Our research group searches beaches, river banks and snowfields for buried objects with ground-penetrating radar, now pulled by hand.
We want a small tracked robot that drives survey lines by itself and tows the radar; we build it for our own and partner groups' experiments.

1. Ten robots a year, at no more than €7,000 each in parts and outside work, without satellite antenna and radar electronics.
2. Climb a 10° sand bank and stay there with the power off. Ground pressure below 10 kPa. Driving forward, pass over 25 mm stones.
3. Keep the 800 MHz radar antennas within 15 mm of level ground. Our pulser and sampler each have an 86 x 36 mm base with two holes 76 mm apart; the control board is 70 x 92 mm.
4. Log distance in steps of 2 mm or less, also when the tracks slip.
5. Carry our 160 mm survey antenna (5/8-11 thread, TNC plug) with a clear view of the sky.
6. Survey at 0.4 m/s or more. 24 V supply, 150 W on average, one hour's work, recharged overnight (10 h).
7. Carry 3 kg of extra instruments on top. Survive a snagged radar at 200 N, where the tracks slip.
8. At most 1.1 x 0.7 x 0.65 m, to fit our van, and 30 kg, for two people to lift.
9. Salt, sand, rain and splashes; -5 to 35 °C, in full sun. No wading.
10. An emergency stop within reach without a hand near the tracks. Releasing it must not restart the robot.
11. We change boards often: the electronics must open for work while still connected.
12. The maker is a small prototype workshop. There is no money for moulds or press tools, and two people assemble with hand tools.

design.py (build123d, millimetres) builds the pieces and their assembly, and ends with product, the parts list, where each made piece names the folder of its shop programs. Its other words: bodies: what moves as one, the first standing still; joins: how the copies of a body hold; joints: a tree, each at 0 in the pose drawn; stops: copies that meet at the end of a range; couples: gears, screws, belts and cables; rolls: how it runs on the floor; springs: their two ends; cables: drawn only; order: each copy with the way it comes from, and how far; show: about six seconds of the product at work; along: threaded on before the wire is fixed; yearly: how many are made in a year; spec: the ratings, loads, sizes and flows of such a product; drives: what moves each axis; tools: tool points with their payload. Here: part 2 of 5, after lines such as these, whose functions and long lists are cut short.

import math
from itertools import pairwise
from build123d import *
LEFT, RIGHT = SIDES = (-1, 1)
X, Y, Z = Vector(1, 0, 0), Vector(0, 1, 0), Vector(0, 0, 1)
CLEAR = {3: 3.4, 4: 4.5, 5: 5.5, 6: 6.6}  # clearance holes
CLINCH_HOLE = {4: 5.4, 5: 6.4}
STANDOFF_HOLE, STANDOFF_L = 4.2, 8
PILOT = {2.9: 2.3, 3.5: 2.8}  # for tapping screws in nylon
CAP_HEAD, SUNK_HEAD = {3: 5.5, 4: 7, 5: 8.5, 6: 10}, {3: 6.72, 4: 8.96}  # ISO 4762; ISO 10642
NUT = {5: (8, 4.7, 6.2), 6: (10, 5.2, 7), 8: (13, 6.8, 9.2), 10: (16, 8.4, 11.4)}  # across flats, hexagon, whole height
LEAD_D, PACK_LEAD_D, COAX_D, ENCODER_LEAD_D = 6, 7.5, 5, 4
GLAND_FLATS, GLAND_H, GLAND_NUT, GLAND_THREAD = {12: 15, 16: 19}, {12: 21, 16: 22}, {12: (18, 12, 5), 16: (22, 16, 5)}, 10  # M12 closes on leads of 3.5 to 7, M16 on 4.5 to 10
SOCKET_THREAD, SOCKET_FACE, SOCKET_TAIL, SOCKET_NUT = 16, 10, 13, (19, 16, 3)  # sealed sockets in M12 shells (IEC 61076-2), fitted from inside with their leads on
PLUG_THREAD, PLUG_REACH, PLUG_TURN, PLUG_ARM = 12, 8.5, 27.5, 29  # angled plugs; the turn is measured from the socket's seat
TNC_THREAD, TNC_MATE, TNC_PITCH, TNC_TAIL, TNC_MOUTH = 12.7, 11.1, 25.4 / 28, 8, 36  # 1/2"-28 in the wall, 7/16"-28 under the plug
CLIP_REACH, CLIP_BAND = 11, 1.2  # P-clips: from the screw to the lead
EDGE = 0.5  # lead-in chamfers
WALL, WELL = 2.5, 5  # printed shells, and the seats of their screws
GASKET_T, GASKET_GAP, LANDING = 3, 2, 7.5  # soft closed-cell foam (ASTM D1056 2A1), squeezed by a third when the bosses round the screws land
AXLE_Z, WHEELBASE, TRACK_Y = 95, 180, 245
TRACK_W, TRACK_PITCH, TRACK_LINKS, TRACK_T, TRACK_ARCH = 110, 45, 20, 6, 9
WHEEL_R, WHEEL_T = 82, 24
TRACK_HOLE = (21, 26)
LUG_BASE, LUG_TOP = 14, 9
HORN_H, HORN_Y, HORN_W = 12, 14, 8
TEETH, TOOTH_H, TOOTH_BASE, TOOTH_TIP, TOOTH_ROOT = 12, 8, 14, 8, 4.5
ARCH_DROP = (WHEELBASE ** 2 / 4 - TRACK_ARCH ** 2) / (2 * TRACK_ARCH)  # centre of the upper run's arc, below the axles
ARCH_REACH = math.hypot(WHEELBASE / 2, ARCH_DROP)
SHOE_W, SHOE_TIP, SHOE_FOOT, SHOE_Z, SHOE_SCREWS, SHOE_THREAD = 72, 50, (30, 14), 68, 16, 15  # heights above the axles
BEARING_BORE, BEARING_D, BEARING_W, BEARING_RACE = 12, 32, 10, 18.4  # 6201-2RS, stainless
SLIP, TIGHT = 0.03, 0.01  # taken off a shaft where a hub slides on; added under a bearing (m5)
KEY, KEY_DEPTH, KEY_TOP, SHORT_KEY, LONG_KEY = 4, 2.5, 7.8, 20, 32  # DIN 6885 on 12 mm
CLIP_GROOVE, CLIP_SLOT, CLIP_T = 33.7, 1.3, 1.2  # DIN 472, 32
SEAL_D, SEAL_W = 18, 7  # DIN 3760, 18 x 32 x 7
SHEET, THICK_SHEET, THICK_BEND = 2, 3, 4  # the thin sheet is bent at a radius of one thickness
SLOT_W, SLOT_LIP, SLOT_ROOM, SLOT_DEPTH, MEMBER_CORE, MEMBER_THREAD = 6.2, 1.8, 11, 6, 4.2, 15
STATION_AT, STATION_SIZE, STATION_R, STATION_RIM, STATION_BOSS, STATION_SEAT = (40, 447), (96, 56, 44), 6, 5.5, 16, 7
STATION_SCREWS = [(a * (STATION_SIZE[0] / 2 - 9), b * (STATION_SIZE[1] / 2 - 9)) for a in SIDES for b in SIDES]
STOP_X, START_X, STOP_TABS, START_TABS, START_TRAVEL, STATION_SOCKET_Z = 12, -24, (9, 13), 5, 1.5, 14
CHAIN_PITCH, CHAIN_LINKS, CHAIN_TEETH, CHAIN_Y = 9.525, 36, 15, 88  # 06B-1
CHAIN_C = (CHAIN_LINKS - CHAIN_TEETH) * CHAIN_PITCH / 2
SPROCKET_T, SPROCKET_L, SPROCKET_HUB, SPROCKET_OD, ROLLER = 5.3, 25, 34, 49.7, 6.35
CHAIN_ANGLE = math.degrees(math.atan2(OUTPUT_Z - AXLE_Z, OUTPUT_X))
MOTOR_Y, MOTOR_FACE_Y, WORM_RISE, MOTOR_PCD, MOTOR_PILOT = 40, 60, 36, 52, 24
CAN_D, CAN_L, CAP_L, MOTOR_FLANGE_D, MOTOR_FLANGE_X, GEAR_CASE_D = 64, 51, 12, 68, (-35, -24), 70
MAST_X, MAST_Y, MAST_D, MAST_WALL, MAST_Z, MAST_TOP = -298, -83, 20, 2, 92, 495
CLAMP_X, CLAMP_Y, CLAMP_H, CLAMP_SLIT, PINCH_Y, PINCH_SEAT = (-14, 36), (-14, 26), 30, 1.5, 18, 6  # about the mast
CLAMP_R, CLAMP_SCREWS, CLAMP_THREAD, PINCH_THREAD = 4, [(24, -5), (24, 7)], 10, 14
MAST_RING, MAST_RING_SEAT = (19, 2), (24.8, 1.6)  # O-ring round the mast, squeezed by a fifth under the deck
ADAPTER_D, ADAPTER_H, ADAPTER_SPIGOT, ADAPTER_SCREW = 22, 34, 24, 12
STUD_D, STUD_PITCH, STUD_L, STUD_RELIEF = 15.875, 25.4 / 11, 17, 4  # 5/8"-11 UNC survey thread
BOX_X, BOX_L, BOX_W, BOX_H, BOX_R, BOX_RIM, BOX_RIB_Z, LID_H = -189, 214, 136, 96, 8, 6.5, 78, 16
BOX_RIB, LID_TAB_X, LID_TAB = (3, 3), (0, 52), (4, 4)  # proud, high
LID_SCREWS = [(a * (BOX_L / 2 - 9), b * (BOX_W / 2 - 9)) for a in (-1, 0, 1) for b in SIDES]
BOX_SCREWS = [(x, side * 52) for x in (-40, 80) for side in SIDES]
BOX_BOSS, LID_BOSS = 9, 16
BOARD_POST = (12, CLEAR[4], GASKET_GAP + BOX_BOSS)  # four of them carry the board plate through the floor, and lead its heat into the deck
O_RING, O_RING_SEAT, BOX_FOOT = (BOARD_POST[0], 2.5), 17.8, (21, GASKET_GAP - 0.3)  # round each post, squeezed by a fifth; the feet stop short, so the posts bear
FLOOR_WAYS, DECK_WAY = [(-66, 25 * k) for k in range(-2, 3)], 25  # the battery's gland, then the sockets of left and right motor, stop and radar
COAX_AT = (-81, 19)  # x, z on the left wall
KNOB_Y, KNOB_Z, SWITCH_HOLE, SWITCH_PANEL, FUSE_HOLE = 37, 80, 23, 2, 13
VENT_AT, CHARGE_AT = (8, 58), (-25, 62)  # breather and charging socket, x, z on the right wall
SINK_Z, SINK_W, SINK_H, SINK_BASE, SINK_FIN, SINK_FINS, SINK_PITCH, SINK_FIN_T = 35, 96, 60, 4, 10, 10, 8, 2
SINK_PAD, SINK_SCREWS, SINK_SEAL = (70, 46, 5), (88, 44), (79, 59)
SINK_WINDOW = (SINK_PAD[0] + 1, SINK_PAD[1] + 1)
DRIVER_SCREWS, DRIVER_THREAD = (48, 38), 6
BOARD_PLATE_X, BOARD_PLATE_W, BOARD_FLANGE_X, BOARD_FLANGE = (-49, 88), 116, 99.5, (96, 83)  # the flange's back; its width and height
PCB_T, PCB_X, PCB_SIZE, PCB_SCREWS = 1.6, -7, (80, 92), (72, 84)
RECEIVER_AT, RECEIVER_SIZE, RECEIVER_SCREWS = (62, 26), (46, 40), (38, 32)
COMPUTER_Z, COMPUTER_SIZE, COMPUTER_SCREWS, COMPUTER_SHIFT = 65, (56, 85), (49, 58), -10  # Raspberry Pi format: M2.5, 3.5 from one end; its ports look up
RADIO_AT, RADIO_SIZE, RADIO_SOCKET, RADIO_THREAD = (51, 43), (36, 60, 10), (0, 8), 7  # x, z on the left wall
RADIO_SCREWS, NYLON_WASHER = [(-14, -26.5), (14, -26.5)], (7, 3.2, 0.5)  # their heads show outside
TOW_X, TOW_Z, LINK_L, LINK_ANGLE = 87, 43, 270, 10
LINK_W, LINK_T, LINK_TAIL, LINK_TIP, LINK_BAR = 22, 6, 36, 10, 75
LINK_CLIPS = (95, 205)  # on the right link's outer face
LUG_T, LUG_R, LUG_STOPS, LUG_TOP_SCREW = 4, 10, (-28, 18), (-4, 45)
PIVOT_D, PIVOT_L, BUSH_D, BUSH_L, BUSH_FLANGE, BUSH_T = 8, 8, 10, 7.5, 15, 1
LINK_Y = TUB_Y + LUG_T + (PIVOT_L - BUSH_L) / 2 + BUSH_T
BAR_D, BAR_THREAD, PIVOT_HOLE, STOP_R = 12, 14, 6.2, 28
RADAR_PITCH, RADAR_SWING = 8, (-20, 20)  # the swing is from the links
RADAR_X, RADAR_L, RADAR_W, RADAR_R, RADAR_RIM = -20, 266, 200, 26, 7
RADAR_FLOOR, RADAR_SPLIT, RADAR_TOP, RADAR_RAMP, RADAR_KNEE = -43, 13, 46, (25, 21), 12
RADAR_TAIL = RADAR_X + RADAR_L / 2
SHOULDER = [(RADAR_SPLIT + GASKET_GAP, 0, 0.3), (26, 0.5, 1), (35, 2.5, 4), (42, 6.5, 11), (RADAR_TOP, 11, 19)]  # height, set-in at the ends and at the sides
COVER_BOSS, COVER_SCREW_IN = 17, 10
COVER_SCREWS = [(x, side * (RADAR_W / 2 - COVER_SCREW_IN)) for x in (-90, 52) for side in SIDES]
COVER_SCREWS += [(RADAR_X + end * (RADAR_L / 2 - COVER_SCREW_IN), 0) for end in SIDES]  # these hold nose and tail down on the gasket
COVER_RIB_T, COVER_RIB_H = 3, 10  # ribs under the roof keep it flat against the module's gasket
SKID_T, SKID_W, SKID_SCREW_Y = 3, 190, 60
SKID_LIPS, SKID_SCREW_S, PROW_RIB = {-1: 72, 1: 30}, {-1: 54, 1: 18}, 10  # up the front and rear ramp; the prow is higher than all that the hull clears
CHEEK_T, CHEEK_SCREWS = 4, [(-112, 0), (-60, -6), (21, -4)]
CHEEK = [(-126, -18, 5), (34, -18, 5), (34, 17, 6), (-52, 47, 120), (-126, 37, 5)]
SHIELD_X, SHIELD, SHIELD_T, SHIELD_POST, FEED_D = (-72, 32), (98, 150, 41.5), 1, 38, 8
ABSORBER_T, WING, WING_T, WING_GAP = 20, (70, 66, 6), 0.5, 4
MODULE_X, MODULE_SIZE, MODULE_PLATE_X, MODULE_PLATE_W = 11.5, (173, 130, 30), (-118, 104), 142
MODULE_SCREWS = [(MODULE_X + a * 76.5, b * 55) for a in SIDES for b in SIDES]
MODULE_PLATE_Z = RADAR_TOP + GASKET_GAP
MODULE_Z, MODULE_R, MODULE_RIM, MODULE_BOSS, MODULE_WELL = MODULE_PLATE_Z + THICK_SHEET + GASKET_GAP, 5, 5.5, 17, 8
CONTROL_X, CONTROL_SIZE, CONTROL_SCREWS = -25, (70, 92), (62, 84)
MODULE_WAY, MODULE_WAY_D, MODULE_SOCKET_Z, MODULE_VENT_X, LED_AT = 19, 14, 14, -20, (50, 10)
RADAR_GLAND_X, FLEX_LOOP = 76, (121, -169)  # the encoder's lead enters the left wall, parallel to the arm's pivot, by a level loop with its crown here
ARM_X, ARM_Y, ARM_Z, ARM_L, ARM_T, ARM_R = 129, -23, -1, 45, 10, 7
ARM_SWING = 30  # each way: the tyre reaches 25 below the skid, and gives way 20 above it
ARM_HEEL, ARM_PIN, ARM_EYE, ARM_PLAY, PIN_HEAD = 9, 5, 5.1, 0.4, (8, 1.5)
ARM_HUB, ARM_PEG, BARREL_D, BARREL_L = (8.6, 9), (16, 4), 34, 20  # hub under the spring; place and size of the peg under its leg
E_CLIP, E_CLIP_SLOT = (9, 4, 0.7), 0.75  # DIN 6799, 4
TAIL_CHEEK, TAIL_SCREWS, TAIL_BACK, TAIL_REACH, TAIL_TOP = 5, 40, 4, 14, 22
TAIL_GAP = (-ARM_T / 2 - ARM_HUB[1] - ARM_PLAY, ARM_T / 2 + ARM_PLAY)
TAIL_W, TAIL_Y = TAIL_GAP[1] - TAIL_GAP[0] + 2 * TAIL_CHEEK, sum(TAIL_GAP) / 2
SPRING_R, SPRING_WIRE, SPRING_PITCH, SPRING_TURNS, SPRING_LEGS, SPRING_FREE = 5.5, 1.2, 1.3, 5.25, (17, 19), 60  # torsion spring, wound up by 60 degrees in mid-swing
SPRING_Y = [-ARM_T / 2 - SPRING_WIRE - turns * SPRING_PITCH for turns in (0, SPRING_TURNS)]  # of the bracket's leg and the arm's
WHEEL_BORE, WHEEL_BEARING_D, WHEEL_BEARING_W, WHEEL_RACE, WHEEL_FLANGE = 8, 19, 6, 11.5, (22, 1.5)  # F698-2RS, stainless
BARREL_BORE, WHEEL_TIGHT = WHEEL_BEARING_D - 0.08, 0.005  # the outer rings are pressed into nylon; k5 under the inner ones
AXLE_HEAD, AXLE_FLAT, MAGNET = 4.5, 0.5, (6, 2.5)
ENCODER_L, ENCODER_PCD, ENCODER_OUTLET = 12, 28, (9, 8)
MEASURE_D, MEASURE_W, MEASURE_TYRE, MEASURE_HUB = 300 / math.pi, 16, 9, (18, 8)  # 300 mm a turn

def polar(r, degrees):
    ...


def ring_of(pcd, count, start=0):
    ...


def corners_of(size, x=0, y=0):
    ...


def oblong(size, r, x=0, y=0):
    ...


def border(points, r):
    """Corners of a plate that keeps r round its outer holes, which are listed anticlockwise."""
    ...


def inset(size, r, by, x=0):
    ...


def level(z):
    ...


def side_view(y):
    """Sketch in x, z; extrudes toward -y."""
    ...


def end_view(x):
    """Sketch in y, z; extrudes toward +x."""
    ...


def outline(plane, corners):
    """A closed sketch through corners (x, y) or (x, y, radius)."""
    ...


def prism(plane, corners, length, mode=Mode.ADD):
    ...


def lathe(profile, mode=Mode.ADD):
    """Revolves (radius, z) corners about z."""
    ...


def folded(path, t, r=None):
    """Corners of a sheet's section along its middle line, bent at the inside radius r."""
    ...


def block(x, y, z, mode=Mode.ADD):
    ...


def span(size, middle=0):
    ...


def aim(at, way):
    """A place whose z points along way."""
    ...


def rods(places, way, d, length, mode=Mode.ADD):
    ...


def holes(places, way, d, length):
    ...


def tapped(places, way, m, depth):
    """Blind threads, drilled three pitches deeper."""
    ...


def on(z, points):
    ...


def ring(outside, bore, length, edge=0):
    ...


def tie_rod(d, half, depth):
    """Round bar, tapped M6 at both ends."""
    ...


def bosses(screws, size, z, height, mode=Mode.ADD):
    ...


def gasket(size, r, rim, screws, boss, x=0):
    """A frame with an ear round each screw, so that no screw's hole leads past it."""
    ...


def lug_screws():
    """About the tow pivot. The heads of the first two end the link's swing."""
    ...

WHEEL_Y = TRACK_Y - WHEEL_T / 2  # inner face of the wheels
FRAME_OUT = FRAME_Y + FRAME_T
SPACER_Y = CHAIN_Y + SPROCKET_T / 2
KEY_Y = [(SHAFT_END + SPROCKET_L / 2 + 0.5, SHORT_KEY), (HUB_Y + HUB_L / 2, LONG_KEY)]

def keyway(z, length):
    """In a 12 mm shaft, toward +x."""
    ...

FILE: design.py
def make_guide_shoe():
    """Carries the upper run between the wheels; y is the height above the axles, z = 0 the frame's face."""
    foot, crown = WHEEL_Y - FRAME_OUT, WHEEL_R + ARCH_REACH
    corner = math.sqrt(crown ** 2 - SHOE_W ** 2 / 4) - ARCH_DROP
    with BuildPart() as shoe:
        with BuildSketch(level(foot)) as head:
            with BuildLine():
                RadiusArc((-SHOE_W / 2, corner), (SHOE_W / 2, corner), crown)
                Polyline((SHOE_W / 2, corner), (8, SHOE_TIP), (-8, SHOE_TIP), (-SHOE_W / 2, corner))
            make_face()
            fillet(head.vertices(), 3)
        extrude(amount=WHEEL_T)
        prism(Plane.XY, oblong(SHOE_FOOT, SHOE_FOOT[1] / 2, 0, SHOE_Z), foot)
        tapped([(x, SHOE_Z, 0) for x in span(SHOE_SCREWS)], Z, 5, SHOE_THREAD)
    return shoe.part


# ---------------------------------------------------------------- mast

def make_mast_clamp():
    """z = 0 is the deck's underside."""
    with BuildPart() as clamp:
        prism(level(-CLAMP_H), oblong((CLAMP_X[1] - CLAMP_X[0], CLAMP_Y[1] - CLAMP_Y[0]), CLAMP_R, sum(CLAMP_X) / 2, sum(CLAMP_Y) / 2), CLAMP_H)
        holes([(0, 0, 0)], -Z, MAST_D, CLAMP_H)
        holes([(0, 0, 0)], -Z, *MAST_RING_SEAT)
        chamfer(clamp.edges().filter_by(GeomType.CIRCLE).group_by(Axis.Z)[-2].sort_by(SortBy.RADIUS)[0], EDGE)
        block(span(CLAMP_SLIT), (0, CLAMP_Y[1]), (-CLAMP_H, 0), Mode.SUBTRACT)
        holes([(0, PINCH_Y, -CLAMP_H / 2)], -X, CLEAR[5], -CLAMP_X[0])
        holes([(CLAMP_X[0], PINCH_Y, -CLAMP_H / 2)], X, 10, PINCH_SEAT)
        tapped([(0, PINCH_Y, -CLAMP_H / 2)], X, 5, PINCH_THREAD)
        tapped(on(0, CLAMP_SCREWS), -Z, 4, CLAMP_THREAD)
    return clamp.part


def make_mast():
    length = MAST_TOP - MAST_Z
    with BuildPart() as mast:
        add(ring(MAST_D, MAST_D - 2 * MAST_WALL, length))
        holes([(0, 0, length - ADAPTER_SCREW)], -X, CLEAR[4], MAST_D)
    return mast.part


def adapter_profile():
    e, spigot, body, stud, root = EDGE, MAST_D / 2 - MAST_WALL - 0.15, ADAPTER_D / 2, STUD_D / 2, STUD_D / 2 - 0.7 * STUD_PITCH
    return [(spigot - 1, -ADAPTER_SPIGOT), (spigot, 1 - ADAPTER_SPIGOT), (spigot, 0), (body - e, 0), (body, e), (body, ADAPTER_H - e), (body - e, ADAPTER_H),
            (root, ADAPTER_H), (root, ADAPTER_H + STUD_RELIEF), (stud, ADAPTER_H + STUD_RELIEF), (stud, ADAPTER_H + STUD_L - (stud - root)), (root, ADAPTER_H + STUD_L)]


def make_mast_adapter():
    profile = adapter_profile()
    with BuildPart() as adapter:
        lathe([(0, profile[0][1]), *profile, (0, profile[-1][1])])
        holes([(-MAST_D / 2, 0, -ADAPTER_SCREW)], X, 4, MAST_D)
    return adapter.part


# ---------------------------------------------------------------- control box

def sink_screws():
    return [(-BOX_L / 2 - GASKET_GAP, y, z) for y, z in corners_of(SINK_SCREWS, 0, SINK_Z)]


def make_control_box():
    size, front, half = (BOX_L, BOX_W), -BOX_L / 2, BOX_W / 2
    with BuildPart() as box:
        prism(Plane.XY, oblong(size, BOX_R), BOX_H)
        prism(level(BOX_RIB_Z - BOX_RIB[1] / 2), oblong((BOX_L - 2 * BOX_R, BOX_W + 2 * BOX_RIB[0]), BOX_RIB[0]), BOX_RIB[1])  # rib along both sides
        prism(level(WALL), inset(size, BOX_R, WALL), BOX_H - 2 * WALL, Mode.SUBTRACT)
        prism(level(WALL), inset(size, BOX_R, BOX_RIM), BOX_H, Mode.SUBTRACT)
        bosses(LID_SCREWS, LID_BOSS, BOX_H - 14, 14)
        holes(on(BOX_H, LID_SCREWS), -Z, 4 + 1, 11)  # heat-set inserts
        rods(on(0, BOX_SCREWS), Z, O_RING_SEAT, BOX_BOSS)
        rods(on(0, BOX_SCREWS), -Z, *BOX_FOOT)
        holes(on(0, BOX_SCREWS), -Z, O_RING_SEAT, GASKET_GAP)
        holes(on(0, BOX_SCREWS), Z, BOARD_POST[0] + 0.5, BOX_BOSS)
        holes(on(0, FLOOR_WAYS), Z, SOCKET_THREAD + 0.4, WALL)
        holes([(RADIO_AT[0] + x, -half, RADIO_AT[1] + z) for x, z in RADIO_SCREWS], Y, CLEAR[3], WALL)
        holes([(COAX_AT[0], -half, COAX_AT[1])], Y, TNC_THREAD + 0.4, WALL)
        rods(sink_screws(), X, 8, 9.5)  # the heat sink lands on these
        holes(sink_screws(), X, 3 + 1, 8)
        block((front, front + WALL), span(SINK_WINDOW[0]), span(SINK_WINDOW[1], SINK_Z), Mode.SUBTRACT)
        holes([(front, KNOB_Y, KNOB_Z)], X, SWITCH_HOLE, WALL)
        holes([(front + SWITCH_PANEL, KNOB_Y, KNOB_Z)], X, SWITCH_HOLE + 3, WALL - SWITCH_PANEL)  # its wings snap in here
        holes([(front, -KNOB_Y, KNOB_Z)], X, FUSE_HOLE + 0.4, WALL)
        holes([(x, half, z) for x, z in (VENT_AT, CHARGE_AT)], -Y, 12.4, WALL)
    return box.part


def make_box_gasket():
    return gasket((BOX_L, BOX_W), BOX_R, BOX_RIM - 1, LID_SCREWS, LID_BOSS)


def make_deck_gasket():
    """Under the rim of the box: no water on the deck reaches the slot."""
    with BuildPart() as frame:
        prism(Plane.XY, inset((BOX_L, BOX_W), BOX_R, 0.5), GASKET_T)
        prism(Plane.XY, inset((BOX_L, BOX_W), BOX_R, BOX_RIM - 1.5), GASKET_T, Mode.SUBTRACT)
    return frame.part


def make_sink_gasket():
    with BuildPart() as frame:
        prism(Plane.XY, oblong(SINK_SEAL, 3), GASKET_T)
        prism(Plane.XY, oblong(SINK_WINDOW, 2), GASKET_T, Mode.SUBTRACT)
    return frame.part


def make_box_lid():
    size = (BOX_L, BOX_W)
    with BuildPart() as lid:
        prism(Plane.XY, oblong(size, BOX_R), LID_H)
        fillet(lid.edges().group_by(Axis.Z)[-1], 3)
        prism(Plane.XY, oblong((LID_TAB_X[1] - LID_TAB_X[0], 2 * LID_TAB[0]), 3, sum(LID_TAB_X) / 2, -BOX_W / 2), LID_TAB[1])  # a finger lifts it off its gasket here
        prism(level(WALL), inset(size, BOX_R, WALL), LID_H - 2 * WALL, Mode.SUBTRACT)
        prism(Plane.XY, inset(size, BOX_R, BOX_RIM), WALL, Mode.SUBTRACT)
        bosses(LID_SCREWS, LID_BOSS, 0, LID_H - 2)
        rods(on(0, LID_SCREWS), -Z, LANDING, GASKET_GAP)
        holes(on(-GASKET_GAP, LID_SCREWS), Z, CLEAR[4], LID_H)
        holes(on(LID_H, LID_SCREWS), -Z, 8, WELL)
    return lid.part


def make_heat_sink():
    """Fins toward +z; the pad below reaches through the box's wall to the motor driver."""
    with BuildPart() as sink:
        prism(Plane.XY, oblong((SINK_W, SINK_H), 3), SINK_BASE)
        with Locations((0, 0, SINK_BASE + SINK_FIN / 2)):
            with GridLocations(SINK_PITCH, 0, SINK_FINS, 1):
                Box(SINK_FIN_T, SINK_H, SINK_FIN)
        prism(level(-SINK_PAD[2]), oblong(SINK_PAD[:2], 3), SINK_PAD[2])
        holes(on(0, corners_of(SINK_SCREWS)), Z, CLEAR[3], SINK_BASE)
        tapped(on(-SINK_PAD[2], corners_of(DRIVER_SCREWS)), Z, 3, DRIVER_THREAD)
    return sink.part


def board_standoffs():
    return corners_of(PCB_SCREWS, PCB_X) + corners_of(RECEIVER_SCREWS, *RECEIVER_AT)


def computer_standoffs():
    """y, z on the board plate's flange, from the box's floor."""
    return corners_of(COMPUTER_SCREWS, 0, COMPUTER_Z + COMPUTER_SHIFT)


def make_board_plate():
    """The logging computer stands on its flange, shaded by the white box. The plate takes its 3.5 W to the posts: 60 C at the flange in full sun and a breeze, on a 35 C day."""
    t, (front, rear), (width, height) = THICK_SHEET, BOARD_PLATE_X, BOARD_FLANGE
    with BuildPart() as plate:
        prism(Plane.XY, oblong((rear - front, BOARD_PLATE_W), 4, (front + rear) / 2), t)
        prism(side_view(width / 2), folded([(rear, t / 2), (BOARD_FLANGE_X - t / 2, t / 2), (BOARD_FLANGE_X - t / 2, height)], t, THICK_BEND), width)
        fillet(plate.edges().filter_by(Axis.X).group_by(Axis.Z)[-1], 4)
        for side in SIDES:  # it passes the lid's middle bosses on its way in
            prism(Plane.XY, oblong((LID_BOSS + 3, LID_BOSS + 3), 3, 0, side * LID_SCREWS[-1][1]), t, Mode.SUBTRACT)
        holes(on(0, BOX_SCREWS), Z, CLEAR[4], t)
        holes(on(0, board_standoffs()), Z, STANDOFF_HOLE, t)
        holes([(BOARD_FLANGE_X, y, z - BOX_BOSS) for y, z in computer_standoffs()], -X, STANDOFF_HOLE, t)
    return plate.part


def make_board_post():
    return ring(*BOARD_POST, EDGE)


def make_power_board():
    with BuildPart() as board:
        prism(Plane.XY, corners_of(PCB_SIZE), PCB_T)
        holes(on(0, corners_of(PCB_SCREWS)), Z, 3.2, PCB_T)
    return board.part


def make_station_case():
    """Open toward the upright plate; the buttons stand in its top, the socket in its right end."""
    size, height = STATION_SIZE[:2], STATION_SIZE[2]
    with BuildPart() as case:
        prism(Plane.XY, oblong(size, STATION_R), height)
        fillet(case.edges().group_by(Axis.Z)[-1], 3)
        prism(level(WALL), inset(size, STATION_R, WALL), height - 2 * WALL, Mode.SUBTRACT)
        prism(Plane.XY, inset(size, STATION_R, STATION_RIM), WALL, Mode.SUBTRACT)
        bosses(STATION_SCREWS, STATION_BOSS, 0, height - 2)
        rods(on(0, STATION_SCREWS), -Z, LANDING, GASKET_GAP)
        holes(on(-GASKET_GAP, STATION_SCREWS), Z, CLEAR[4], height)
        holes(on(STATION_SEAT, STATION_SCREWS), Z, 8, height)
        holes([(STOP_X, 0, height)], -Z, 16.4, WALL)
        holes([(START_X, 0, height)], -Z, 12.4, WALL)
        holes([(size[0] / 2, 0, STATION_SOCKET_Z)], -X, SOCKET_THREAD + 0.4, WALL)
    return case.part


def make_station_gasket():
    return gasket(STATION_SIZE[:2], STATION_R, STATION_RIM, STATION_SCREWS, STATION_BOSS)


# ---------------------------------------------------------------- hitch

def make_hitch_lug():
    front, rear, top = lug_screws()
    with BuildPart() as lug:
        prism(Plane.XY, border([(0, 0), rear, top, front], LUG_R), LUG_T)
        holes([(0, 0, 0)], Z, PIVOT_HOLE, LUG_T)
        holes(on(0, lug_screws()), Z, CLEAR[5], LUG_T)
    return lug.part


def make_tow_link():
    """The top edge of its tail meets the lower stop; the underside tapers to stay clear of the ground."""
    half = LINK_W / 2
    with BuildPart() as link:
        prism(Plane.XY, [(-LINK_TAIL, half, 4), (-LINK_TAIL, half - LINK_TIP, 4), (-4, -half, half), (LINK_L + half, -half, 4), (LINK_L + half, half, 4)], LINK_T)
        holes([(0, 0, 0), (LINK_L, 0, 0)], Z, BUSH_D, LINK_T)
        holes([(LINK_L - STOP_R, 0, 0)], Z, 4, LINK_T)  # a screw's head runs in the slot of the radar's cheek
        holes([(x, 0, 0) for x in LINK_CLIPS], Z, 4, LINK_T)
        holes([(LINK_BAR, 0, 0)], Z, CLEAR[6], LINK_T)
    return link.part


def make_tow_bar():
    return tie_rod(BAR_D, LINK_Y, BAR_THREAD)


# ---------------------------------------------------------------- radar

def keel(grow, top):
    """The base's side view with its ramps, grown outward."""
    half, (run, rise) = RADAR_L / 2, RADAR_RAMP
    knee = half - run + grow * math.tan(math.atan2(rise, run) / 2)
    far = knee + (top - RADAR_FLOOR + grow) * run / rise
    return [(RADAR_X - far, top), (RADAR_X - knee, RADAR_FLOOR - grow, RADAR_KNEE + grow), (RADAR_X + knee, RADAR_FLOOR - grow, RADAR_KNEE + grow), (RADAR_X + far, top)]


def ramp(end, s, y=0):
    """A point s up the front (-1) or rear (1) ramp, and the ramp's outward normal."""
    up = Vector(end * RADAR_RAMP[0], 0, RADAR_RAMP[1]).normalized()
    return Vector(RADAR_X + end * (RADAR_L / 2 - RADAR_RAMP[0]), y, RADAR_FLOOR) + up * s, Vector(end * up.Z, 0, -abs(up.X))


def skid_screws():
    return [ramp(end, SKID_SCREW_S[end], side * SKID_SCREW_Y) for end in SIDES for side in SIDES]


def tail_screws():
    return [(RADAR_TAIL, y, ARM_Z) for y in span(TAIL_SCREWS, ARM_Y + TAIL_Y)]


def radar_plan(by):
    return inset((RADAR_L, RADAR_W), RADAR_R, by, RADAR_X)


def shield_posts():
    return [(x + end * SHIELD_POST, 0) for x in SHIELD_X for end in SIDES]


def radar_hull(wall):
    with BuildPart() as hull:
        prism(level(RADAR_FLOOR), radar_plan(wall), RADAR_SPLIT - wall - RADAR_FLOOR)
        prism(side_view(RADAR_W), keel(-wall, RADAR_TOP), 2 * RADAR_W, Mode.INTERSECT)
    return hull.part


def make_radar_base():
    half = RADAR_W / 2
    with BuildPart() as base:
        add(radar_hull(0))
        add(radar_hull(WALL), mode=Mode.SUBTRACT)
        prism(level(RADAR_SPLIT - WALL), radar_plan(RADAR_RIM), WALL, Mode.SUBTRACT)
        bosses(COVER_SCREWS, COVER_BOSS, RADAR_SPLIT - 15, 15)
        holes(on(RADAR_SPLIT, COVER_SCREWS), -Z, PILOT[3.5], 13)
        rods(on(RADAR_FLOOR + 1, shield_posts()), Z, 8, SHIELD[2] - SHIELD_T + WALL - 1)
        holes(on(RADAR_FLOOR + WALL + SHIELD[2] - SHIELD_T, shield_posts()), -Z, PILOT[2.9], 12)
        for side in SIDES:  # heat-set inserts for the pivot and the cheek
            rods([(0, side * half, 0)], -side * Y, 15, 14)
            holes([(0, side * half, 0)], -side * Y, 6 + 1, 12)
            rods([(x, side * half, z) for x, z in CHEEK_SCREWS], -side * Y, 11, 12)
            holes([(x, side * half, z) for x, z in CHEEK_SCREWS], -side * Y, 4 + 1, 10)
        nose, tip = RADAR_X - RADAR_L / 2, ramp(-1, SKID_LIPS[-1] - 2)[0]
        for y in (-SKID_SCREW_Y, 0, SKID_SCREW_Y):  # ribs behind the skid's prow
            prism(side_view(y + PROW_RIB / 2), [(nose, RADAR_FLOOR + RADAR_RAMP[1]), (nose, RADAR_SPLIT - 2), (tip.X, tip.Z + 3, 2), (tip.X, tip.Z)], PROW_RIB)
        for at, normal in skid_screws():
            rods([at], -normal, 9, 11)
            holes([at], -normal, 3 + 1, 8)
        rods(tail_screws(), -X, 11, 12)
        holes(tail_screws(), -X, 4 + 1, 10)
        holes([(RADAR_GLAND_X, -half, ARM_Z)], Y, 12.4, WALL)
    return base.part


def make_radar_gasket():
    return gasket((RADAR_L, RADAR_W), RADAR_R, RADAR_RIM, COVER_SCREWS, COVER_BOSS, RADAR_X)


def radar_dome(wall):
    """The cover's rounded shoulders, or the room inside them."""
    low, high = SHOULDER[0][0], SHOULDER[-1][0]
    with BuildPart() as dome:
        loft([outline(level(z + wall * (1 - 2 * (z - low) / (high - low))), oblong((RADAR_L - 2 * (ends + wall), RADAR_W - 2 * (sides + wall)), RADAR_R - wall, RADAR_X)) for z, ends, sides in SHOULDER])
    return dome.part


def make_radar_cover():
    low, rib = SHOULDER[0][0], (RADAR_TOP - WALL - COVER_RIB_H, RADAR_TOP)
    (front, left), (rear, right) = MODULE_SCREWS[0], MODULE_SCREWS[-1]
    with BuildPart() as room:
        add(radar_dome(WALL))
        prism(level(low), radar_plan(RADAR_RIM), WALL + 1)
        holes(on(low, COVER_SCREWS), Z, 12, RADAR_TOP - low)  # walls of the screws' wells
        bosses(COVER_SCREWS, COVER_BOSS, low, WALL, Mode.SUBTRACT)
        block(span(COVER_RIB_T, front), (left, right), rib, Mode.SUBTRACT)  # ribs join the module's bosses; the tail wall backs the rear pair
        for y in (left, right):
            block((front, rear), span(COVER_RIB_T, y), rib, Mode.SUBTRACT)
    with BuildPart() as cover:
        add(radar_dome(0))
        add(room.part, mode=Mode.SUBTRACT)
        rods(on(low, COVER_SCREWS), -Z, LANDING, GASKET_GAP)
        holes(on(RADAR_SPLIT, COVER_SCREWS), Z, 4, RADAR_TOP)
        holes(on(RADAR_SPLIT + WELL, COVER_SCREWS), Z, 8, RADAR_TOP)
        rods(on(RADAR_TOP - 1, MODULE_SCREWS), -Z, 9, 12)
        rods(on(RADAR_TOP, MODULE_SCREWS), Z, LANDING, GASKET_GAP)
        holes(on(MODULE_PLATE_Z, MODULE_SCREWS), -Z, PILOT[3.5], 12.5)
        rods([(MODULE_WAY, 0, RADAR_TOP)], Z, MODULE_WAY_D + 3, GASKET_GAP + THICK_SHEET + 0.5)  # guards the leads from the plate's edge
        holes([(MODULE_WAY, 0, RADAR_TOP - WALL)], Z, MODULE_WAY_D, MODULE_Z - RADAR_TOP + WALL)
    return cover.part


def make_skid():
    path = [ramp(end, SKID_LIPS[end]) for end in SIDES]
    tips = [at + normal * (SKID_T / 2) for at, normal in path]
    knees = [corner[:2] for corner in keel(SKID_T / 2, 0)[1:3]]
    with BuildPart() as skid:
        prism(side_view(SKID_W / 2), folded([(tips[0].X, tips[0].Z), *knees, (tips[1].X, tips[1].Z)], SKID_T, RADAR_KNEE), SKID_W)
        fillet([e for e in skid.edges() if abs(e.length - SKID_T) < 0.01], 18)
        with Locations(*[aim(at + normal * SKID_T, normal) for at, normal in skid_screws()]):  # flush heads catch on nothing
            CounterSinkHole(CLEAR[3] / 2, SUNK_HEAD[3] / 2, SKID_T + 1, 90)
    return skid.part


def make_left_cheek():
    """Carries the pivot and the slot that ends the radar's swing; z = 0 lies on the base."""
    with BuildPart() as cheek:
        prism(Plane.XY, CHEEK, CHEEK_T)
        holes([(0, 0, 0)], Z, PIVOT_HOLE, CHEEK_T)
        with BuildSketch():
            SlotArc(Edge.make_circle(STOP_R, start_angle=180 - RADAR_SWING[1] + 0.5, end_angle=180 - RADAR_SWING[0] - 0.5), CAP_HEAD[4] + 0.5)
        extrude(amount=CHEEK_T, mode=Mode.SUBTRACT)
        with Locations(*on(CHEEK_T, CHEEK_SCREWS)):
            CounterSinkHole(CLEAR[4] / 2, SUNK_HEAD[4] / 2, counter_sink_angle=90)
    return cheek.part


def make_right_cheek():
    with BuildPart() as cheek:
        add(make_left_cheek())
        mirror(about=Plane.XZ, mode=Mode.REPLACE)
    return cheek.part


def make_shield_can():
    """Open below; z = 0 is its top."""
    (length, width, depth), t = SHIELD, SHIELD_T
    a, b, short = (length - t) / 2, (width - t) / 2, 2 * t + 0.5
    with BuildPart() as can:
        prism(side_view(width / 2 - short), folded([(-a, -depth), (-a, -t / 2), (a, -t / 2), (a, -depth)], t), width - 2 * short)
        prism(end_view(short - length / 2), folded([(-b, -depth), (-b, -t / 2), (b, -t / 2), (b, -depth)], t), length - 2 * short)
        holes([(x, 0, 0) for x in span(2 * SHIELD_POST)], -Z, CLEAR[3], t)
        holes([(0, 0, 0)], -Z, FEED_D, t)
    return can.part


def make_absorber():
    """Carbon-loaded polyurethane microwave absorber. It fills the can and lies on the wings, which it loads and damps."""
    with BuildPart() as foam:
        prism(Plane.XY, oblong((SHIELD[0] - 4, SHIELD[1] - 4), 4), ABSORBER_T)
        holes([(0, 0, 0)], Z, ABSORBER_T, ABSORBER_T)
        for end in SIDES:
            prism(Plane.XY, oblong((2 * ABSORBER_T, ABSORBER_T), 6, end * (SHIELD[0] / 2 + 3)), ABSORBER_T, Mode.SUBTRACT)
    return foam.part

def make_antenna_wing():
    """Half a bow tie, for about 800 MHz."""
    wide, long, feed = WING
    with BuildPart() as wing:
        prism(Plane.XY, [(-feed / 2, 0, 1), (feed / 2, 0, 1), (wide / 2, long, 3), (-wide / 2, long, 3)], WING_T)
    return wing.part


def make_module_plate():
    """A gap pad leads the control board's 2.4 W into it, and its rim gives them to the air: 69 C in full sun and a breeze, on a 35 C day."""
    with BuildPart() as plate:
        prism(Plane.XY, oblong((MODULE_PLATE_X[1] - MODULE_PLATE_X[0], MODULE_PLATE_W), 12, sum(MODULE_PLATE_X) / 2), THICK_SHEET)
        holes(on(0, MODULE_SCREWS), Z, 4, THICK_SHEET)
        holes(on(0, corners_of(CONTROL_SCREWS, CONTROL_X)), Z, STANDOFF_HOLE, THICK_SHEET)
        holes([(MODULE_WAY, 0, 0)], Z, MODULE_WAY_D + 4, THICK_SHEET)
    return plate.part


def make_module_gasket():
    return gasket(MODULE_SIZE[:2], MODULE_R, MODULE_RIM, MODULE_SCREWS, MODULE_BOSS, MODULE_X)


def make_module_case():
    size, height = MODULE_SIZE[:2], MODULE_SIZE[2]
    with BuildPart() as case:
        prism(Plane.XY, oblong(size, MODULE_R, MODULE_X), height)
        fillet(case.edges().group_by(Axis.Z)[-1], 3)
        prism(level(WALL), inset(size, MODULE_R, WALL, MODULE_X), height - 2 * WALL, Mode.SUBTRACT)
        prism(Plane.XY, inset(size, MODULE_R, MODULE_RIM, MODULE_X), WALL, Mode.SUBTRACT)
        bosses(MODULE_SCREWS, MODULE_BOSS, 0, height - 2)
        rods(on(0, MODULE_SCREWS), -Z, LANDING, GASKET_GAP)
        holes(on(-GASKET_GAP, MODULE_SCREWS), Z, 4, height)
        holes(on(height, MODULE_SCREWS), -Z, 8, MODULE_WELL)
        holes([(MODULE_WAY, size[1] / 2, MODULE_SOCKET_Z)], -Y, SOCKET_THREAD + 0.4, WALL)
        holes([(MODULE_VENT_X, size[1] / 2, MODULE_SOCKET_Z)], -Y, 12.4, WALL)
        holes([(LED_AT[0], -size[1] / 2, LED_AT[1])], Y, 5.1, WALL)
    return case.part


def make_tail_bracket():
    """About the wheel arm's pivot. The vee under its roof ends the swing both ways; it is open below, so sand falls through."""
    back, foot, swing = RADAR_TAIL - ARM_X, -ARM_R - 2, math.radians(ARM_SWING)
    wall, apex, slope, leg = back + TAIL_BACK, ARM_R / math.cos(swing), math.tan(swing), -SPRING_R - SPRING_WIRE / 2
    with BuildPart() as bracket:
        prism(side_view(TAIL_Y + TAIL_W / 2), [(back, foot), (-foot, foot, 8), (-foot, ARM_R), (TAIL_REACH, apex + TAIL_REACH * slope), (TAIL_REACH, TAIL_TOP, 2), (back, TAIL_TOP, 3)], TAIL_W)
        prism(side_view(TAIL_GAP[1]), [(wall, foot), (TAIL_REACH, foot), (TAIL_REACH, apex + TAIL_REACH * slope), (0, apex), (wall, apex - wall * slope)], 2 * TAIL_GAP[1], Mode.SUBTRACT)
        prism(side_view(-TAIL_GAP[1]), [(wall, foot), (TAIL_REACH, foot), (TAIL_REACH, TAIL_TOP - 3), (leg, TAIL_TOP - 3), (leg, ARM_R + 3), (wall, ARM_R + 3)], ARM_HUB[1], Mode.SUBTRACT)  # the spring's room, and the ledge for its leg
        prism(end_view(back), oblong((TAIL_SCREWS + 12, 16), 6, TAIL_Y), TAIL_BACK)
        holes([(back, y, 0) for y in span(TAIL_SCREWS, TAIL_Y)], X, CLEAR[4], TAIL_BACK)
        holes([(0, TAIL_Y - TAIL_W / 2, 0)], Y, ARM_EYE, TAIL_W)
    return bracket.part


def arm_screws():
    return ring_of(ENCODER_PCD, 3)


def make_wheel_arm():
    """About its pivot. The barrel holds the wheel's two bearings, and the encoder on its outer end."""
    face, reach = ARM_T / 2, ARM_T + ARM_HUB[1]
    with BuildPart() as arm:
        prism(side_view(face), [(-ARM_HEEL, -ARM_R, 6), (ARM_L, -ARM_R), (ARM_L, ARM_R), (-ARM_HEEL, ARM_R)], ARM_T)
        rods([(ARM_L, face, 0)], -Y, BARREL_D, BARREL_L)
        rods([(0, face, 0)], -Y, ARM_HUB[0], reach)
        rods([(ARM_PEG[0], face, -SPRING_R - (SPRING_WIRE + ARM_PEG[1]) / 2)], -Y, ARM_PEG[1], reach)
        holes([(0, face, 0)], -Y, ARM_EYE, reach)
        holes([(ARM_L, face, 0)], -Y, BARREL_BORE, BARREL_L)
        for y, way in ((face, -Y), (face - BARREL_L, Y)):
            with Locations(aim((ARM_L, y, 0), way)):
                Cone(BARREL_BORE / 2 + EDGE, BARREL_BORE / 2, EDGE, align=(Align.CENTER, Align.CENTER, Align.MIN), mode=Mode.SUBTRACT)
        holes([(ARM_L + x, face - BARREL_L, z) for x, z in arm_screws()], Y, PILOT[2.9], 12)
    return arm.part


BARREL_Z = (-ARM_T / 2, BARREL_L - ARM_T / 2)  # along the wheel's axle, outward from the arm's middle
AXLE_END, AXLE_SEAT = ARM_Y - MEASURE_W / 2, (BARREL_Z[0] - WHEEL_FLANGE[1], BARREL_Z[1] + WHEEL_FLANGE[1])
AXLE_TOP, SET_SCREW_Z = AXLE_SEAT[1] + AXLE_HEAD, (MEASURE_W + MEASURE_HUB[1]) / 2


def wheel_axle_profile():
    e, slip, seat, head = EDGE, (WHEEL_BORE - SLIP) / 2, (WHEEL_BORE + WHEEL_TIGHT) / 2, WHEEL_RACE / 2
    return [(slip - e, AXLE_END), (slip, AXLE_END + e), (slip, AXLE_SEAT[0] - 1), (seat, AXLE_SEAT[0]), (seat, AXLE_SEAT[1]), (head, AXLE_SEAT[1]), (head, AXLE_TOP)]


def make_wheel_axle():
    """Its head holds the encoder's magnet, its flat takes the wheel's set screw."""
    with BuildPart() as axle:
        lathe([(0, AXLE_END), *wheel_axle_profile(), (0, AXLE_TOP)])
        holes([(0, 0, AXLE_TOP)], -Z, MAGNET[0] + 0.1, MAGNET[1])
        block(span(WHEEL_BORE), (WHEEL_BORE / 2 - AXLE_FLAT, WHEEL_BORE), span(6, ARM_Y + SET_SCREW_Z), Mode.SUBTRACT)
    return axle.part


PIN_GROOVE = TAIL_W + 0.4


def arm_pin_profile():
    """z = 0 is the underside of the head."""
    head, r, end = PIN_HEAD[0] / 2, (ARM_PIN - SLIP) / 2, PIN_GROOVE + 2.5
    return [(head, -PIN_HEAD[1]), (head, 0), (r, 0), (r, end - EDGE), (r - EDGE, end)]


def make_arm_pin():
    profile = arm_pin_profile()
    with BuildPart() as pin:
        lathe([(0, profile[0][1]), *profile, (0, profile[-1][1])])
        lathe(corners_of((ARM_PIN, E_CLIP_SLOT), (E_CLIP[1] + ARM_PIN) / 2, PIN_GROOVE + E_CLIP_SLOT / 2), Mode.SUBTRACT)
    return pin.part


def spring_tips():
    return (-SPRING_R, SPRING_Y[0], SPRING_LEGS[0]), (SPRING_LEGS[1], SPRING_Y[1], -SPRING_R)


def make_arm_spring():
    start, length = [(0, SPRING_Y[0] + SPRING_PITCH / 2, 0)], (SPRING_TURNS + 1) * SPRING_PITCH
    with BuildPart() as spring:
        rods(start, -Y, 2 * SPRING_R + SPRING_PITCH, length)
        holes(start, -Y, 2 * SPRING_R - SPRING_PITCH, length)
        for tip, way, leg in zip(spring_tips(), (-Z, -X), SPRING_LEGS):
            rods([tip], way, SPRING_WIRE, leg)
    return spring.part


# ---------------------------------------------------------------- bought: fasteners

def hexagon(across, z, height, mode=Mode.ADD):
    prism(level(z), ring_of(across / math.cos(math.radians(30)), 6), height, mode)


def shank(d, length):
    tip = 0.12 * d
    return [(0, -length), (d / 2 - tip, -length), (d / 2, tip - length), (d / 2, 0)]


def make_cap_screw(m, length):
    r = CAP_HEAD[m] / 2
    with BuildPart() as screw:
        lathe([*shank(m, length), (r, 0), (r, 0.9 * m), (0.9 * r, m), (0, m)])
        hexagon(0.8 * m, 0.45 * m, m, Mode.SUBTRACT)
    return screw.part


def make_button_screw(m, length):
    r, h = {4: 3.8, 5: 4.75, 6: 5.25}[m], 0.55 * m
    with BuildPart() as screw:
        lathe([*shank(m, length), (r, 0), (r, 0.15 * h), (0.78 * r, 0.68 * h, 0.5 * m), (0.42 * r, h), (0, h)])
        hexagon(0.62 * m, 0.2 * m, m, Mode.SUBTRACT)
    return screw.part


def make_sunk_screw(m, length):
    with BuildPart() as screw:
        lathe([*shank(m, length)[:3], (m / 2, (m - SUNK_HEAD[m]) / 2), (SUNK_HEAD[m] / 2, 0), (0, 0)])
        hexagon(0.62 * m, -0.45 * m, m, Mode.SUBTRACT)
    return screw.part


def make_pan_screw(d, length, tapping=False):
    r, h = 0.94 * d, 0.8 * d
    body = [(0, -length), (0.1 * d, -length), (d / 2, 0.8 * d - length), (d / 2, 0)] if tapping else shank(d, length)
    with BuildPart() as screw:
        lathe([*body, (r, 0), (r, h, 0.45 * d), (0, h)])
        for size in ((d, 0.22 * d), (0.22 * d, d)):
            block(span(size[0]), span(size[1]), (h / 2, h), Mode.SUBTRACT)
    return screw.part


def make_hex_bolt(m, length):
    with BuildPart() as bolt:
        lathe([*shank(m, length), (0, 0)])
        hexagon(NUT[m][0], 0, 4)
    return bolt.part


def make_set_screw(m, length):
    with BuildPart() as screw:
        lathe([*shank(m, length), (0, 0)])
        hexagon(m / 2, -0.5 * m, m, Mode.SUBTRACT)
    return screw.part


def make_lock_nut(m):
    across, body, height = NUT[m]
    with BuildPart() as nut:
        hexagon(across, 0, body)
        lathe([(0, body), (0.47 * across, body), (0.4 * across, height), (0, height)])
        holes([(0, 0, 0)], Z, m, height)
    return nut.part


def make_thin_nut(across, bore, height):
    with BuildPart() as nut:
        hexagon(across, 0, height)
        holes([(0, 0, 0)], Z, bore, height)
    return nut.part


def make_clinch_nut(m):
    with BuildPart() as nut:
        rods([(0, 0, 0)], Z, {4: 7.9, 5: 8.7}[m], 2)
        rods([(0, 0, 0)], -Z, CLINCH_HOLE[m], 0.9)
        holes([(0, 0, -1)], Z, m, 3)
    return nut.part


def make_insert(m, length):
    with BuildPart() as insert:
        rods([(0, 0, 0)], -Z, m + 1, length)
        holes([(0, 0, 0)], -Z, m, length)
    return insert.part


def make_e_clip():
    with BuildPart() as clip:
        add(ring(*E_CLIP))
        block((0, E_CLIP[0]), span(0.8 * E_CLIP[1]), (0, E_CLIP[2]), Mode.SUBTRACT)
    return clip.part


def make_o_ring(bore, cord):
    with BuildPart() as seal:
        Torus((bore + cord) / 2, cord / 2)
    return seal.part


def make_slot_nut():
    """z = 0 is the profile's face; the slot runs along y."""
    with BuildPart() as nut:
        prism(side_view(5), [(-2.9, -1), (-2.9, -SLOT_LIP), (-5, -SLOT_LIP), (-5, -3.4), (-2.9, -5.5), (2.9, -5.5), (5, -3.4), (5, -SLOT_LIP), (2.9, -SLOT_LIP), (2.9, -1)], 10)
        holes([(0, 0, 0)], -Z, 5, SLOT_DEPTH)
    return nut.part


def make_shoulder_screw():
    with BuildPart() as screw:
        lathe([*shank(6, 11)[:3], (3, -2.6), (2.3, -2.6), (2.3, 0), (PIVOT_D / 2, 0), (PIVOT_D / 2, PIVOT_L), (6.5, PIVOT_L), (6.5, PIVOT_L + 5), (6, PIVOT_L + 5.5), (0, PIVOT_L + 5.5)])
        hexagon(4, PIVOT_L + 2.2, 4, Mode.SUBTRACT)
    return screw.part


def make_bush():
    """The flange lies below z = 0."""
    bore, outside, end = PIVOT_D / 2 + 0.03, BUSH_D / 2 + 0.025, BUSH_L - BUSH_T
    with BuildPart() as bush:
        lathe([(bore, -BUSH_T), (BUSH_FLANGE / 2, -BUSH_T), (BUSH_FLANGE / 2, 0), (outside, 0), (outside, end - 0.5), (BUSH_D / 2 - 0.3, end), (bore, end)])
    return bush.part


def make_key(length):
    """As it lies in a 12 mm shaft along z."""
    with BuildPart() as key:
        prism(end_view(BEARING_BORE / 2 - KEY_DEPTH), oblong((KEY, length), KEY / 2), KEY)
    return key.part


# ---------------------------------------------------------------- bought: drive parts

def make_inner_ring():
    return ring(BEARING_RACE, BEARING_BORE, BEARING_W)


def make_outer_ring():
    return ring(BEARING_D, BEARING_RACE + 0.4, BEARING_W)


def make_circlip():
    r, gap = CLIP_GROOVE / 2, 6.6
    with BuildPart() as clip:
        with BuildSketch():
            Circle(r)
            with Locations((0, -0.6)):
                Circle(r - 2.6, mode=Mode.SUBTRACT)
            with Locations((-5.8, -13.1), (5.8, -13.1)):
                Circle(2.4)
                Circle(1.25, mode=Mode.SUBTRACT)
            Rectangle(gap, 2 * r, align=(Align.CENTER, Align.MAX), mode=Mode.SUBTRACT)
        extrude(amount=CLIP_T)
    return clip.part


def make_shaft_seal():
    a, b, w = SEAL_D / 2, BEARING_D / 2, SEAL_W
    with BuildPart() as seal:
        lathe([(b, 0.7), (b - 0.5, 0), (b - 1.8, 0), (b - 1.8, w - 2), (a + 2, w - 2), (a + 2.4, 0.4), (a + 1.6, 0.4), (a, 2), (a + 1, w - 2), (a, w - 0.6), (a + 1.5, w), (b - 0.5, w), (b, w - 0.7)])
    return seal.part


def make_chain_sprocket():
    """Teeth about z = 0, hub toward +z; a gap and the keyway point along +x, the set screw along -y."""
    pitch_r, seat, tip, half = CHAIN_PITCH / 2 / math.sin(math.pi / CHAIN_TEETH), 0.51 * ROLLER, SPROCKET_OD / 2, SPROCKET_T / 2
    with BuildPart() as sprocket:
        with BuildSketch(level(-half)):
            Circle(tip)
            with PolarLocations(pitch_r, CHAIN_TEETH):
                add(outline(Plane.XY, [(-seat / math.sin(math.radians(23)), 0, seat), (3, -4.8), (3, 4.8)]), mode=Mode.SUBTRACT)
        extrude(amount=SPROCKET_T)
        rods([(0, 0, half)], Z, SPROCKET_HUB, SPROCKET_L - SPROCKET_T)
        holes([(0, 0, -half)], Z, BEARING_BORE, SPROCKET_L)
        block((0, KEY_TOP), span(KEY), (-half, SPROCKET_L), Mode.SUBTRACT)
        holes([(0, 0, SPROCKET_L / 2)], -Y, 5, SPROCKET_HUB)
    return sprocket.part


def chain_links():
    """Where each link lies, clockwise from the top of the axle's sprocket; the motor's stands at x = CHAIN_C."""
    r, run, wrap, pins = CHAIN_PITCH / 2 / math.sin(math.pi / CHAIN_TEETH), CHAIN_C / CHAIN_PITCH, CHAIN_TEETH / 2, []
    for k in range(CHAIN_LINKS // 2):
        pins.append(Vector(k * CHAIN_PITCH, r) if k < run else Vector(CHAIN_C, 0) + Vector(*polar(r, 90 - (k - run) * 180 / wrap)))
    pins += [Vector(CHAIN_C, 0) - p for p in pins]
    return [Location((p + q) / 2, (0, 0, math.degrees(math.atan2(q.Y - p.Y, q.X - p.X)))) for p, q in pairwise(pins + pins[:1])]


def make_chain():
    pins, plate = [(x, 0) for x in span(CHAIN_PITCH)], oblong((CHAIN_PITCH + 8.26, 8.26), 4.13)
    with BuildPart() as inner:
        for z in (-4.26, 2.86):
            prism(level(z), plate, 1.4)
        rods(on(-2.86, pins), Z, ROLLER, 5.72)
    with BuildPart() as outer:
        for z in (-5.36, 4.31):
            prism(level(z), plate, 1.05)
        rods(on(-6.75, pins), Z, 3.28, 13.5)
    with BuildPart() as chain:
        for k, link in enumerate((inner, outer)):
            with Locations(*chain_links()[k::2]):
                add(link.part)
    return chain.part


def make_gear_case(side):
    """About the output, z outward from the mounting face; the two hands are mirrored."""
    axis, r = Vector(0, -side * WORM_RISE, MOTOR_Y - MOTOR_FACE_Y), GEAR_CASE_D / 2
    with BuildPart() as case:
        lathe([(0, -36), (r, -36, 5), (r, -4, 3), (MOTOR_PILOT / 2, -4), (MOTOR_PILOT / 2, 2.5), (0, 2.5)])
        rods(on(0, ring_of(MOTOR_PCD, 3)), -Z, 11, 6)
        rods([axis + X * MOTOR_FLANGE_X[0]], X, MOTOR_FLANGE_D, MOTOR_FLANGE_X[1] - MOTOR_FLANGE_X[0])
        rods([axis + X * MOTOR_FLANGE_X[1]], X, 22, 62)  # the worm's tube
        rods([(-20, side * 24, axis.Z)], -X, 12, 14)  # lead outlet
        holes(on(0, ring_of(MOTOR_PCD, 3)), -Z, 5, 12)
        holes([(0, 0, 2.5)], -Z, BEARING_BORE + 0.05, 30.5)
    return case.part


def make_motor_can():
    with BuildPart() as can:
        lathe([(0, 0), (CAN_D / 2, 0), (CAN_D / 2, CAN_L, 2), (0, CAN_L)])
    return can.part


def make_encoder_cap():
    with BuildPart() as cap:
        lathe([(0, 0), (CAN_D / 2 - 2, 0), (CAN_D / 2 - 2, CAP_L, 6), (0, CAP_L)])
    return cap.part


def make_motor_shaft():
    end = SPACER_Y - MOTOR_FACE_Y
    with BuildPart() as shaft:
        rods([(0, 0, -28)], Z, BEARING_BORE - SLIP, 28 + end)
        keyway(KEY_Y[0][0] - MOTOR_FACE_Y, SHORT_KEY)
    return shaft.part


def track_band(r):
    """The track's side view at radius r about the wheels; the drive axle is the origin."""
    lean = math.degrees(math.atan2(WHEELBASE / 2, ARCH_DROP))
    rear, front = polar(r, 90 - lean), (-WHEELBASE - polar(r, 90 - lean)[0], polar(r, 90 - lean)[1])
    with BuildSketch() as band:
        with BuildLine():
            ThreePointArc((0, -r), (r, 0), rear)
            ThreePointArc(rear, (-WHEELBASE / 2, r + TRACK_ARCH), front)
            ThreePointArc(front, (-WHEELBASE - r, 0), (-WHEELBASE, -r))
            Line((-WHEELBASE, -r), (0, -r))
        make_face()
    return band.sketch


def track_places(start):
    """One place a link on the belt's inner face, x pointing outward; start is in pitches from a drive tooth."""
    r, lean = TEETH * TRACK_PITCH / (2 * math.pi), math.atan2(WHEELBASE / 2, ARCH_DROP)
    wrap = math.pi - lean
    legs = [(wrap * r, (0, 0), 0, -math.pi / 2, wrap), (2 * lean * (r + ARCH_REACH), (-WHEELBASE / 2, -ARCH_DROP), ARCH_REACH, math.pi / 2 - lean, 2 * lean), (wrap * r, (-WHEELBASE, 0), 0, math.pi / 2 + lean, wrap)]
    length, places = sum(leg[0] for leg in legs) + WHEELBASE, []
    for k in range(TRACK_LINKS):
        s = (k + start + (CHAIN_ANGLE - 75) * TEETH / 360) % TRACK_LINKS * length / TRACK_LINKS
        for run, centre, more, first, sweep in legs:
            if s < run:
                angle = math.degrees(first + sweep * s / run)
                places.append(Location(Vector(*centre) + Vector(*polar(WHEEL_R + more, angle)), (0, 0, angle)))
                break
            s -= run
        else:
            places.append(Location((s - WHEELBASE, -WHEEL_R, 0), (0, 0, -90)))
    return places


def make_track():
    height = AXLE_Z - WHEEL_R
    with BuildPart() as link:
        prism(level(-TRACK_W / 2), [(TRACK_T - 1, -LUG_BASE / 2), (height, -LUG_TOP / 2), (height, LUG_TOP / 2), (TRACK_T - 1, LUG_BASE / 2)], TRACK_W)
        for z in (HORN_Y, -HORN_Y - HORN_W):  # guide horns on both sides of the wheels
            prism(level(z), [(1, -LUG_BASE / 2), (1, LUG_BASE / 2), (-HORN_H, 3), (-HORN_H, -3)], HORN_W)
    with BuildPart() as track:
        extrude(track_band(WHEEL_R + TRACK_T), amount=TRACK_W / 2, both=True)
        extrude(track_band(WHEEL_R), amount=TRACK_W / 2, both=True, mode=Mode.SUBTRACT)
        with Locations(*track_places(0)):
            Box(3 * TRACK_T, *TRACK_HOLE, mode=Mode.SUBTRACT)
        with Locations(*track_places(0.5)):
            add(link.part)
    return track.part


def make_measuring_wheel():
    """z = 0 is its middle; the hub points to +z and ends in a collar for the bearing's inner ring, the set screw lies along +y."""
    rim, half, hub = MEASURE_D / 2 - MEASURE_TYRE, MEASURE_W / 2, MEASURE_HUB[0] / 2
    with BuildPart() as wheel:
        lathe([(0, -half), (hub, -half), (hub, -3), (rim - 4, -3), (rim - 4, -half), (rim, -half), (rim, half), (rim - 4, half), (rim - 4, 3), (hub, 3), (hub, half + MEASURE_HUB[1]), (0, half + MEASURE_HUB[1])])
        rods([(0, 0, 0)], Z, WHEEL_RACE, AXLE_SEAT[0] - ARM_Y)
        holes(on(-half, ring_of(rim + 6, 5, 54)), Z, 18, MEASURE_W)
        holes([(0, 0, -half)], Z, WHEEL_BORE, 2 * MEASURE_W)
        holes([(0, 0, SET_SCREW_Z)], Y, 4, MEASURE_HUB[0])
    return wheel.part


def make_measuring_tyre():
    r, half = MEASURE_D / 2, MEASURE_W / 2
    with BuildPart() as tyre:
        lathe([(r - MEASURE_TYRE, -half), (r, -half, 3), (r, half, 3), (r - MEASURE_TYRE, half)])
    return tyre.part


def make_encoder_body():
    """z = 0 is its face. Its cup centres on the bearing's flange; nothing touches the axle."""
    with BuildPart() as body:
        lathe([(0, 0), (BARREL_D / 2, 0), (BARREL_D / 2, ENCODER_L, 0.5), (0, ENCODER_L)])
        rods([(0, 0, ENCODER_L)], Z, *ENCODER_OUTLET)
        holes([(0, 0, 0)], Z, WHEEL_FLANGE[0] + 0.1, WHEEL_FLANGE[1] + 0.3)
        holes([(0, 0, 0)], Z, WHEEL_RACE + 2, AXLE_TOP - BARREL_Z[1] + 0.8)
        holes(on(0, arm_screws()), Z, 3.2, ENCODER_L)
    return body.part


def make_encoder_magnet():
    with BuildPart() as magnet:
        rods([(0, 0, 0)], -Z, *MAGNET)
    return magnet.part


def make_flanged_ring():
    """Outer ring; z = 0 is the flange's outer face."""
    with BuildPart() as outer:
        add(ring(WHEEL_BEARING_D, WHEEL_RACE + 0.4, WHEEL_BEARING_W))
        add(ring(WHEEL_FLANGE[0], WHEEL_BEARING_D - 1, WHEEL_FLANGE[1]))
    return outer.part


# ---------------------------------------------------------------- bought: electrics

def make_gland(m, lead_d):
    """As tightened on its lead."""
    flats, height = GLAND_FLATS[m], GLAND_H[m]
    with BuildPart() as gland:
        lathe([(0, -GLAND_THREAD), (m / 2, -GLAND_THREAD), (m / 2, 0), (0.48 * flats, 0), (0.48 * flats, height, 0.16 * flats), (0, height)])
        hexagon(flats, 1, 4.5)
        hexagon(flats, 7, 0.35 * height)
        holes([(0, 0, -GLAND_THREAD)], Z, lead_d, height + GLAND_THREAD)
    return gland.part


def make_breather():
    with BuildPart() as vent:
        lathe([(0, -10), (6, -10), (6, 0), (8, 0), (8, 7, 2), (0, 7)])
        hexagon(17, 0, 3)
    return vent.part


def make_socket():
    """z = 0 is the flange's seat behind the wall; the plug comes from +z."""
    r, mate, floor = SOCKET_THREAD / 2, PLUG_THREAD / 2, SOCKET_FACE - PLUG_REACH - 0.5
    with BuildPart() as socket:
        lathe([(0, -SOCKET_TAIL), (mate, -SOCKET_TAIL), (r, -9), (r, -3), (10, -3), (10, 0), (r, 0), (r, SOCKET_FACE - 0.4), (r - 0.4, SOCKET_FACE), (mate, SOCKET_FACE), (mate, floor),
               (4.2, floor), (4.2, SOCKET_FACE - 0.5), (0, SOCKET_FACE - 0.5)])
        block(span(0.9), (3.7, 4.3), (floor, SOCKET_FACE), Mode.SUBTRACT)  # keyway
    return socket.part


def make_plug():
    """As it sits in its socket; the lead leaves along +x."""
    mate, front, top = PLUG_THREAD / 2, SOCKET_FACE - PLUG_REACH, PLUG_TURN + 10.5
    with BuildPart() as plug:
        lathe([(4.35, front), (mate - 0.4, front), (mate, front + 0.4), (mate, SOCKET_FACE), (10, SOCKET_FACE), (10, SOCKET_FACE + 5.5), (9.5, SOCKET_FACE + 5.5), (9.5, top, 3), (0, top), (0, SOCKET_FACE), (4.35, SOCKET_FACE)])
        rods([(0, 0, PLUG_TURN)], X, 14, PLUG_ARM)
    return plug.part


def make_antenna_socket():
    """TNC bulkhead jack; z = 0 is the flange's seat behind the wall."""
    with BuildPart() as jack:
        lathe([(0, -TNC_TAIL), (3, -TNC_TAIL), (3, -3), (9, -3), (9, 0), (TNC_THREAD / 2, 0), (TNC_THREAD / 2, 9), (TNC_MATE / 2, 9), (TNC_MATE / 2, 17), (0, 17)])
    return jack.part


def make_antenna_plug():
    with BuildPart() as plug:
        lathe([(TNC_MATE / 2, 10), (7.25, 10), (7.25, 24, 1), (4, 24), (3.5, TNC_MOUTH), (0, TNC_MOUTH), (0, 17), (TNC_MATE / 2, 17)])
    return plug.part


def make_lead_clip():
    """About its screw; the lead lies along y."""
    r = LEAD_D / 2 + CLIP_BAND
    with BuildPart() as clip:
        prism(Plane.XY, [(-CLIP_REACH, -5), (5, -5, 4), (5, 5, 4), (-CLIP_REACH, 5)], 2 * CLIP_BAND)
        rods([(-CLIP_REACH, -5, r)], Y, 2 * r, 10)
        holes([(-CLIP_REACH, -5, r)], Y, LEAD_D, 10)
        holes([(0, 0, 0)], Z, 4.4, 2 * CLIP_BAND)
    return clip.part
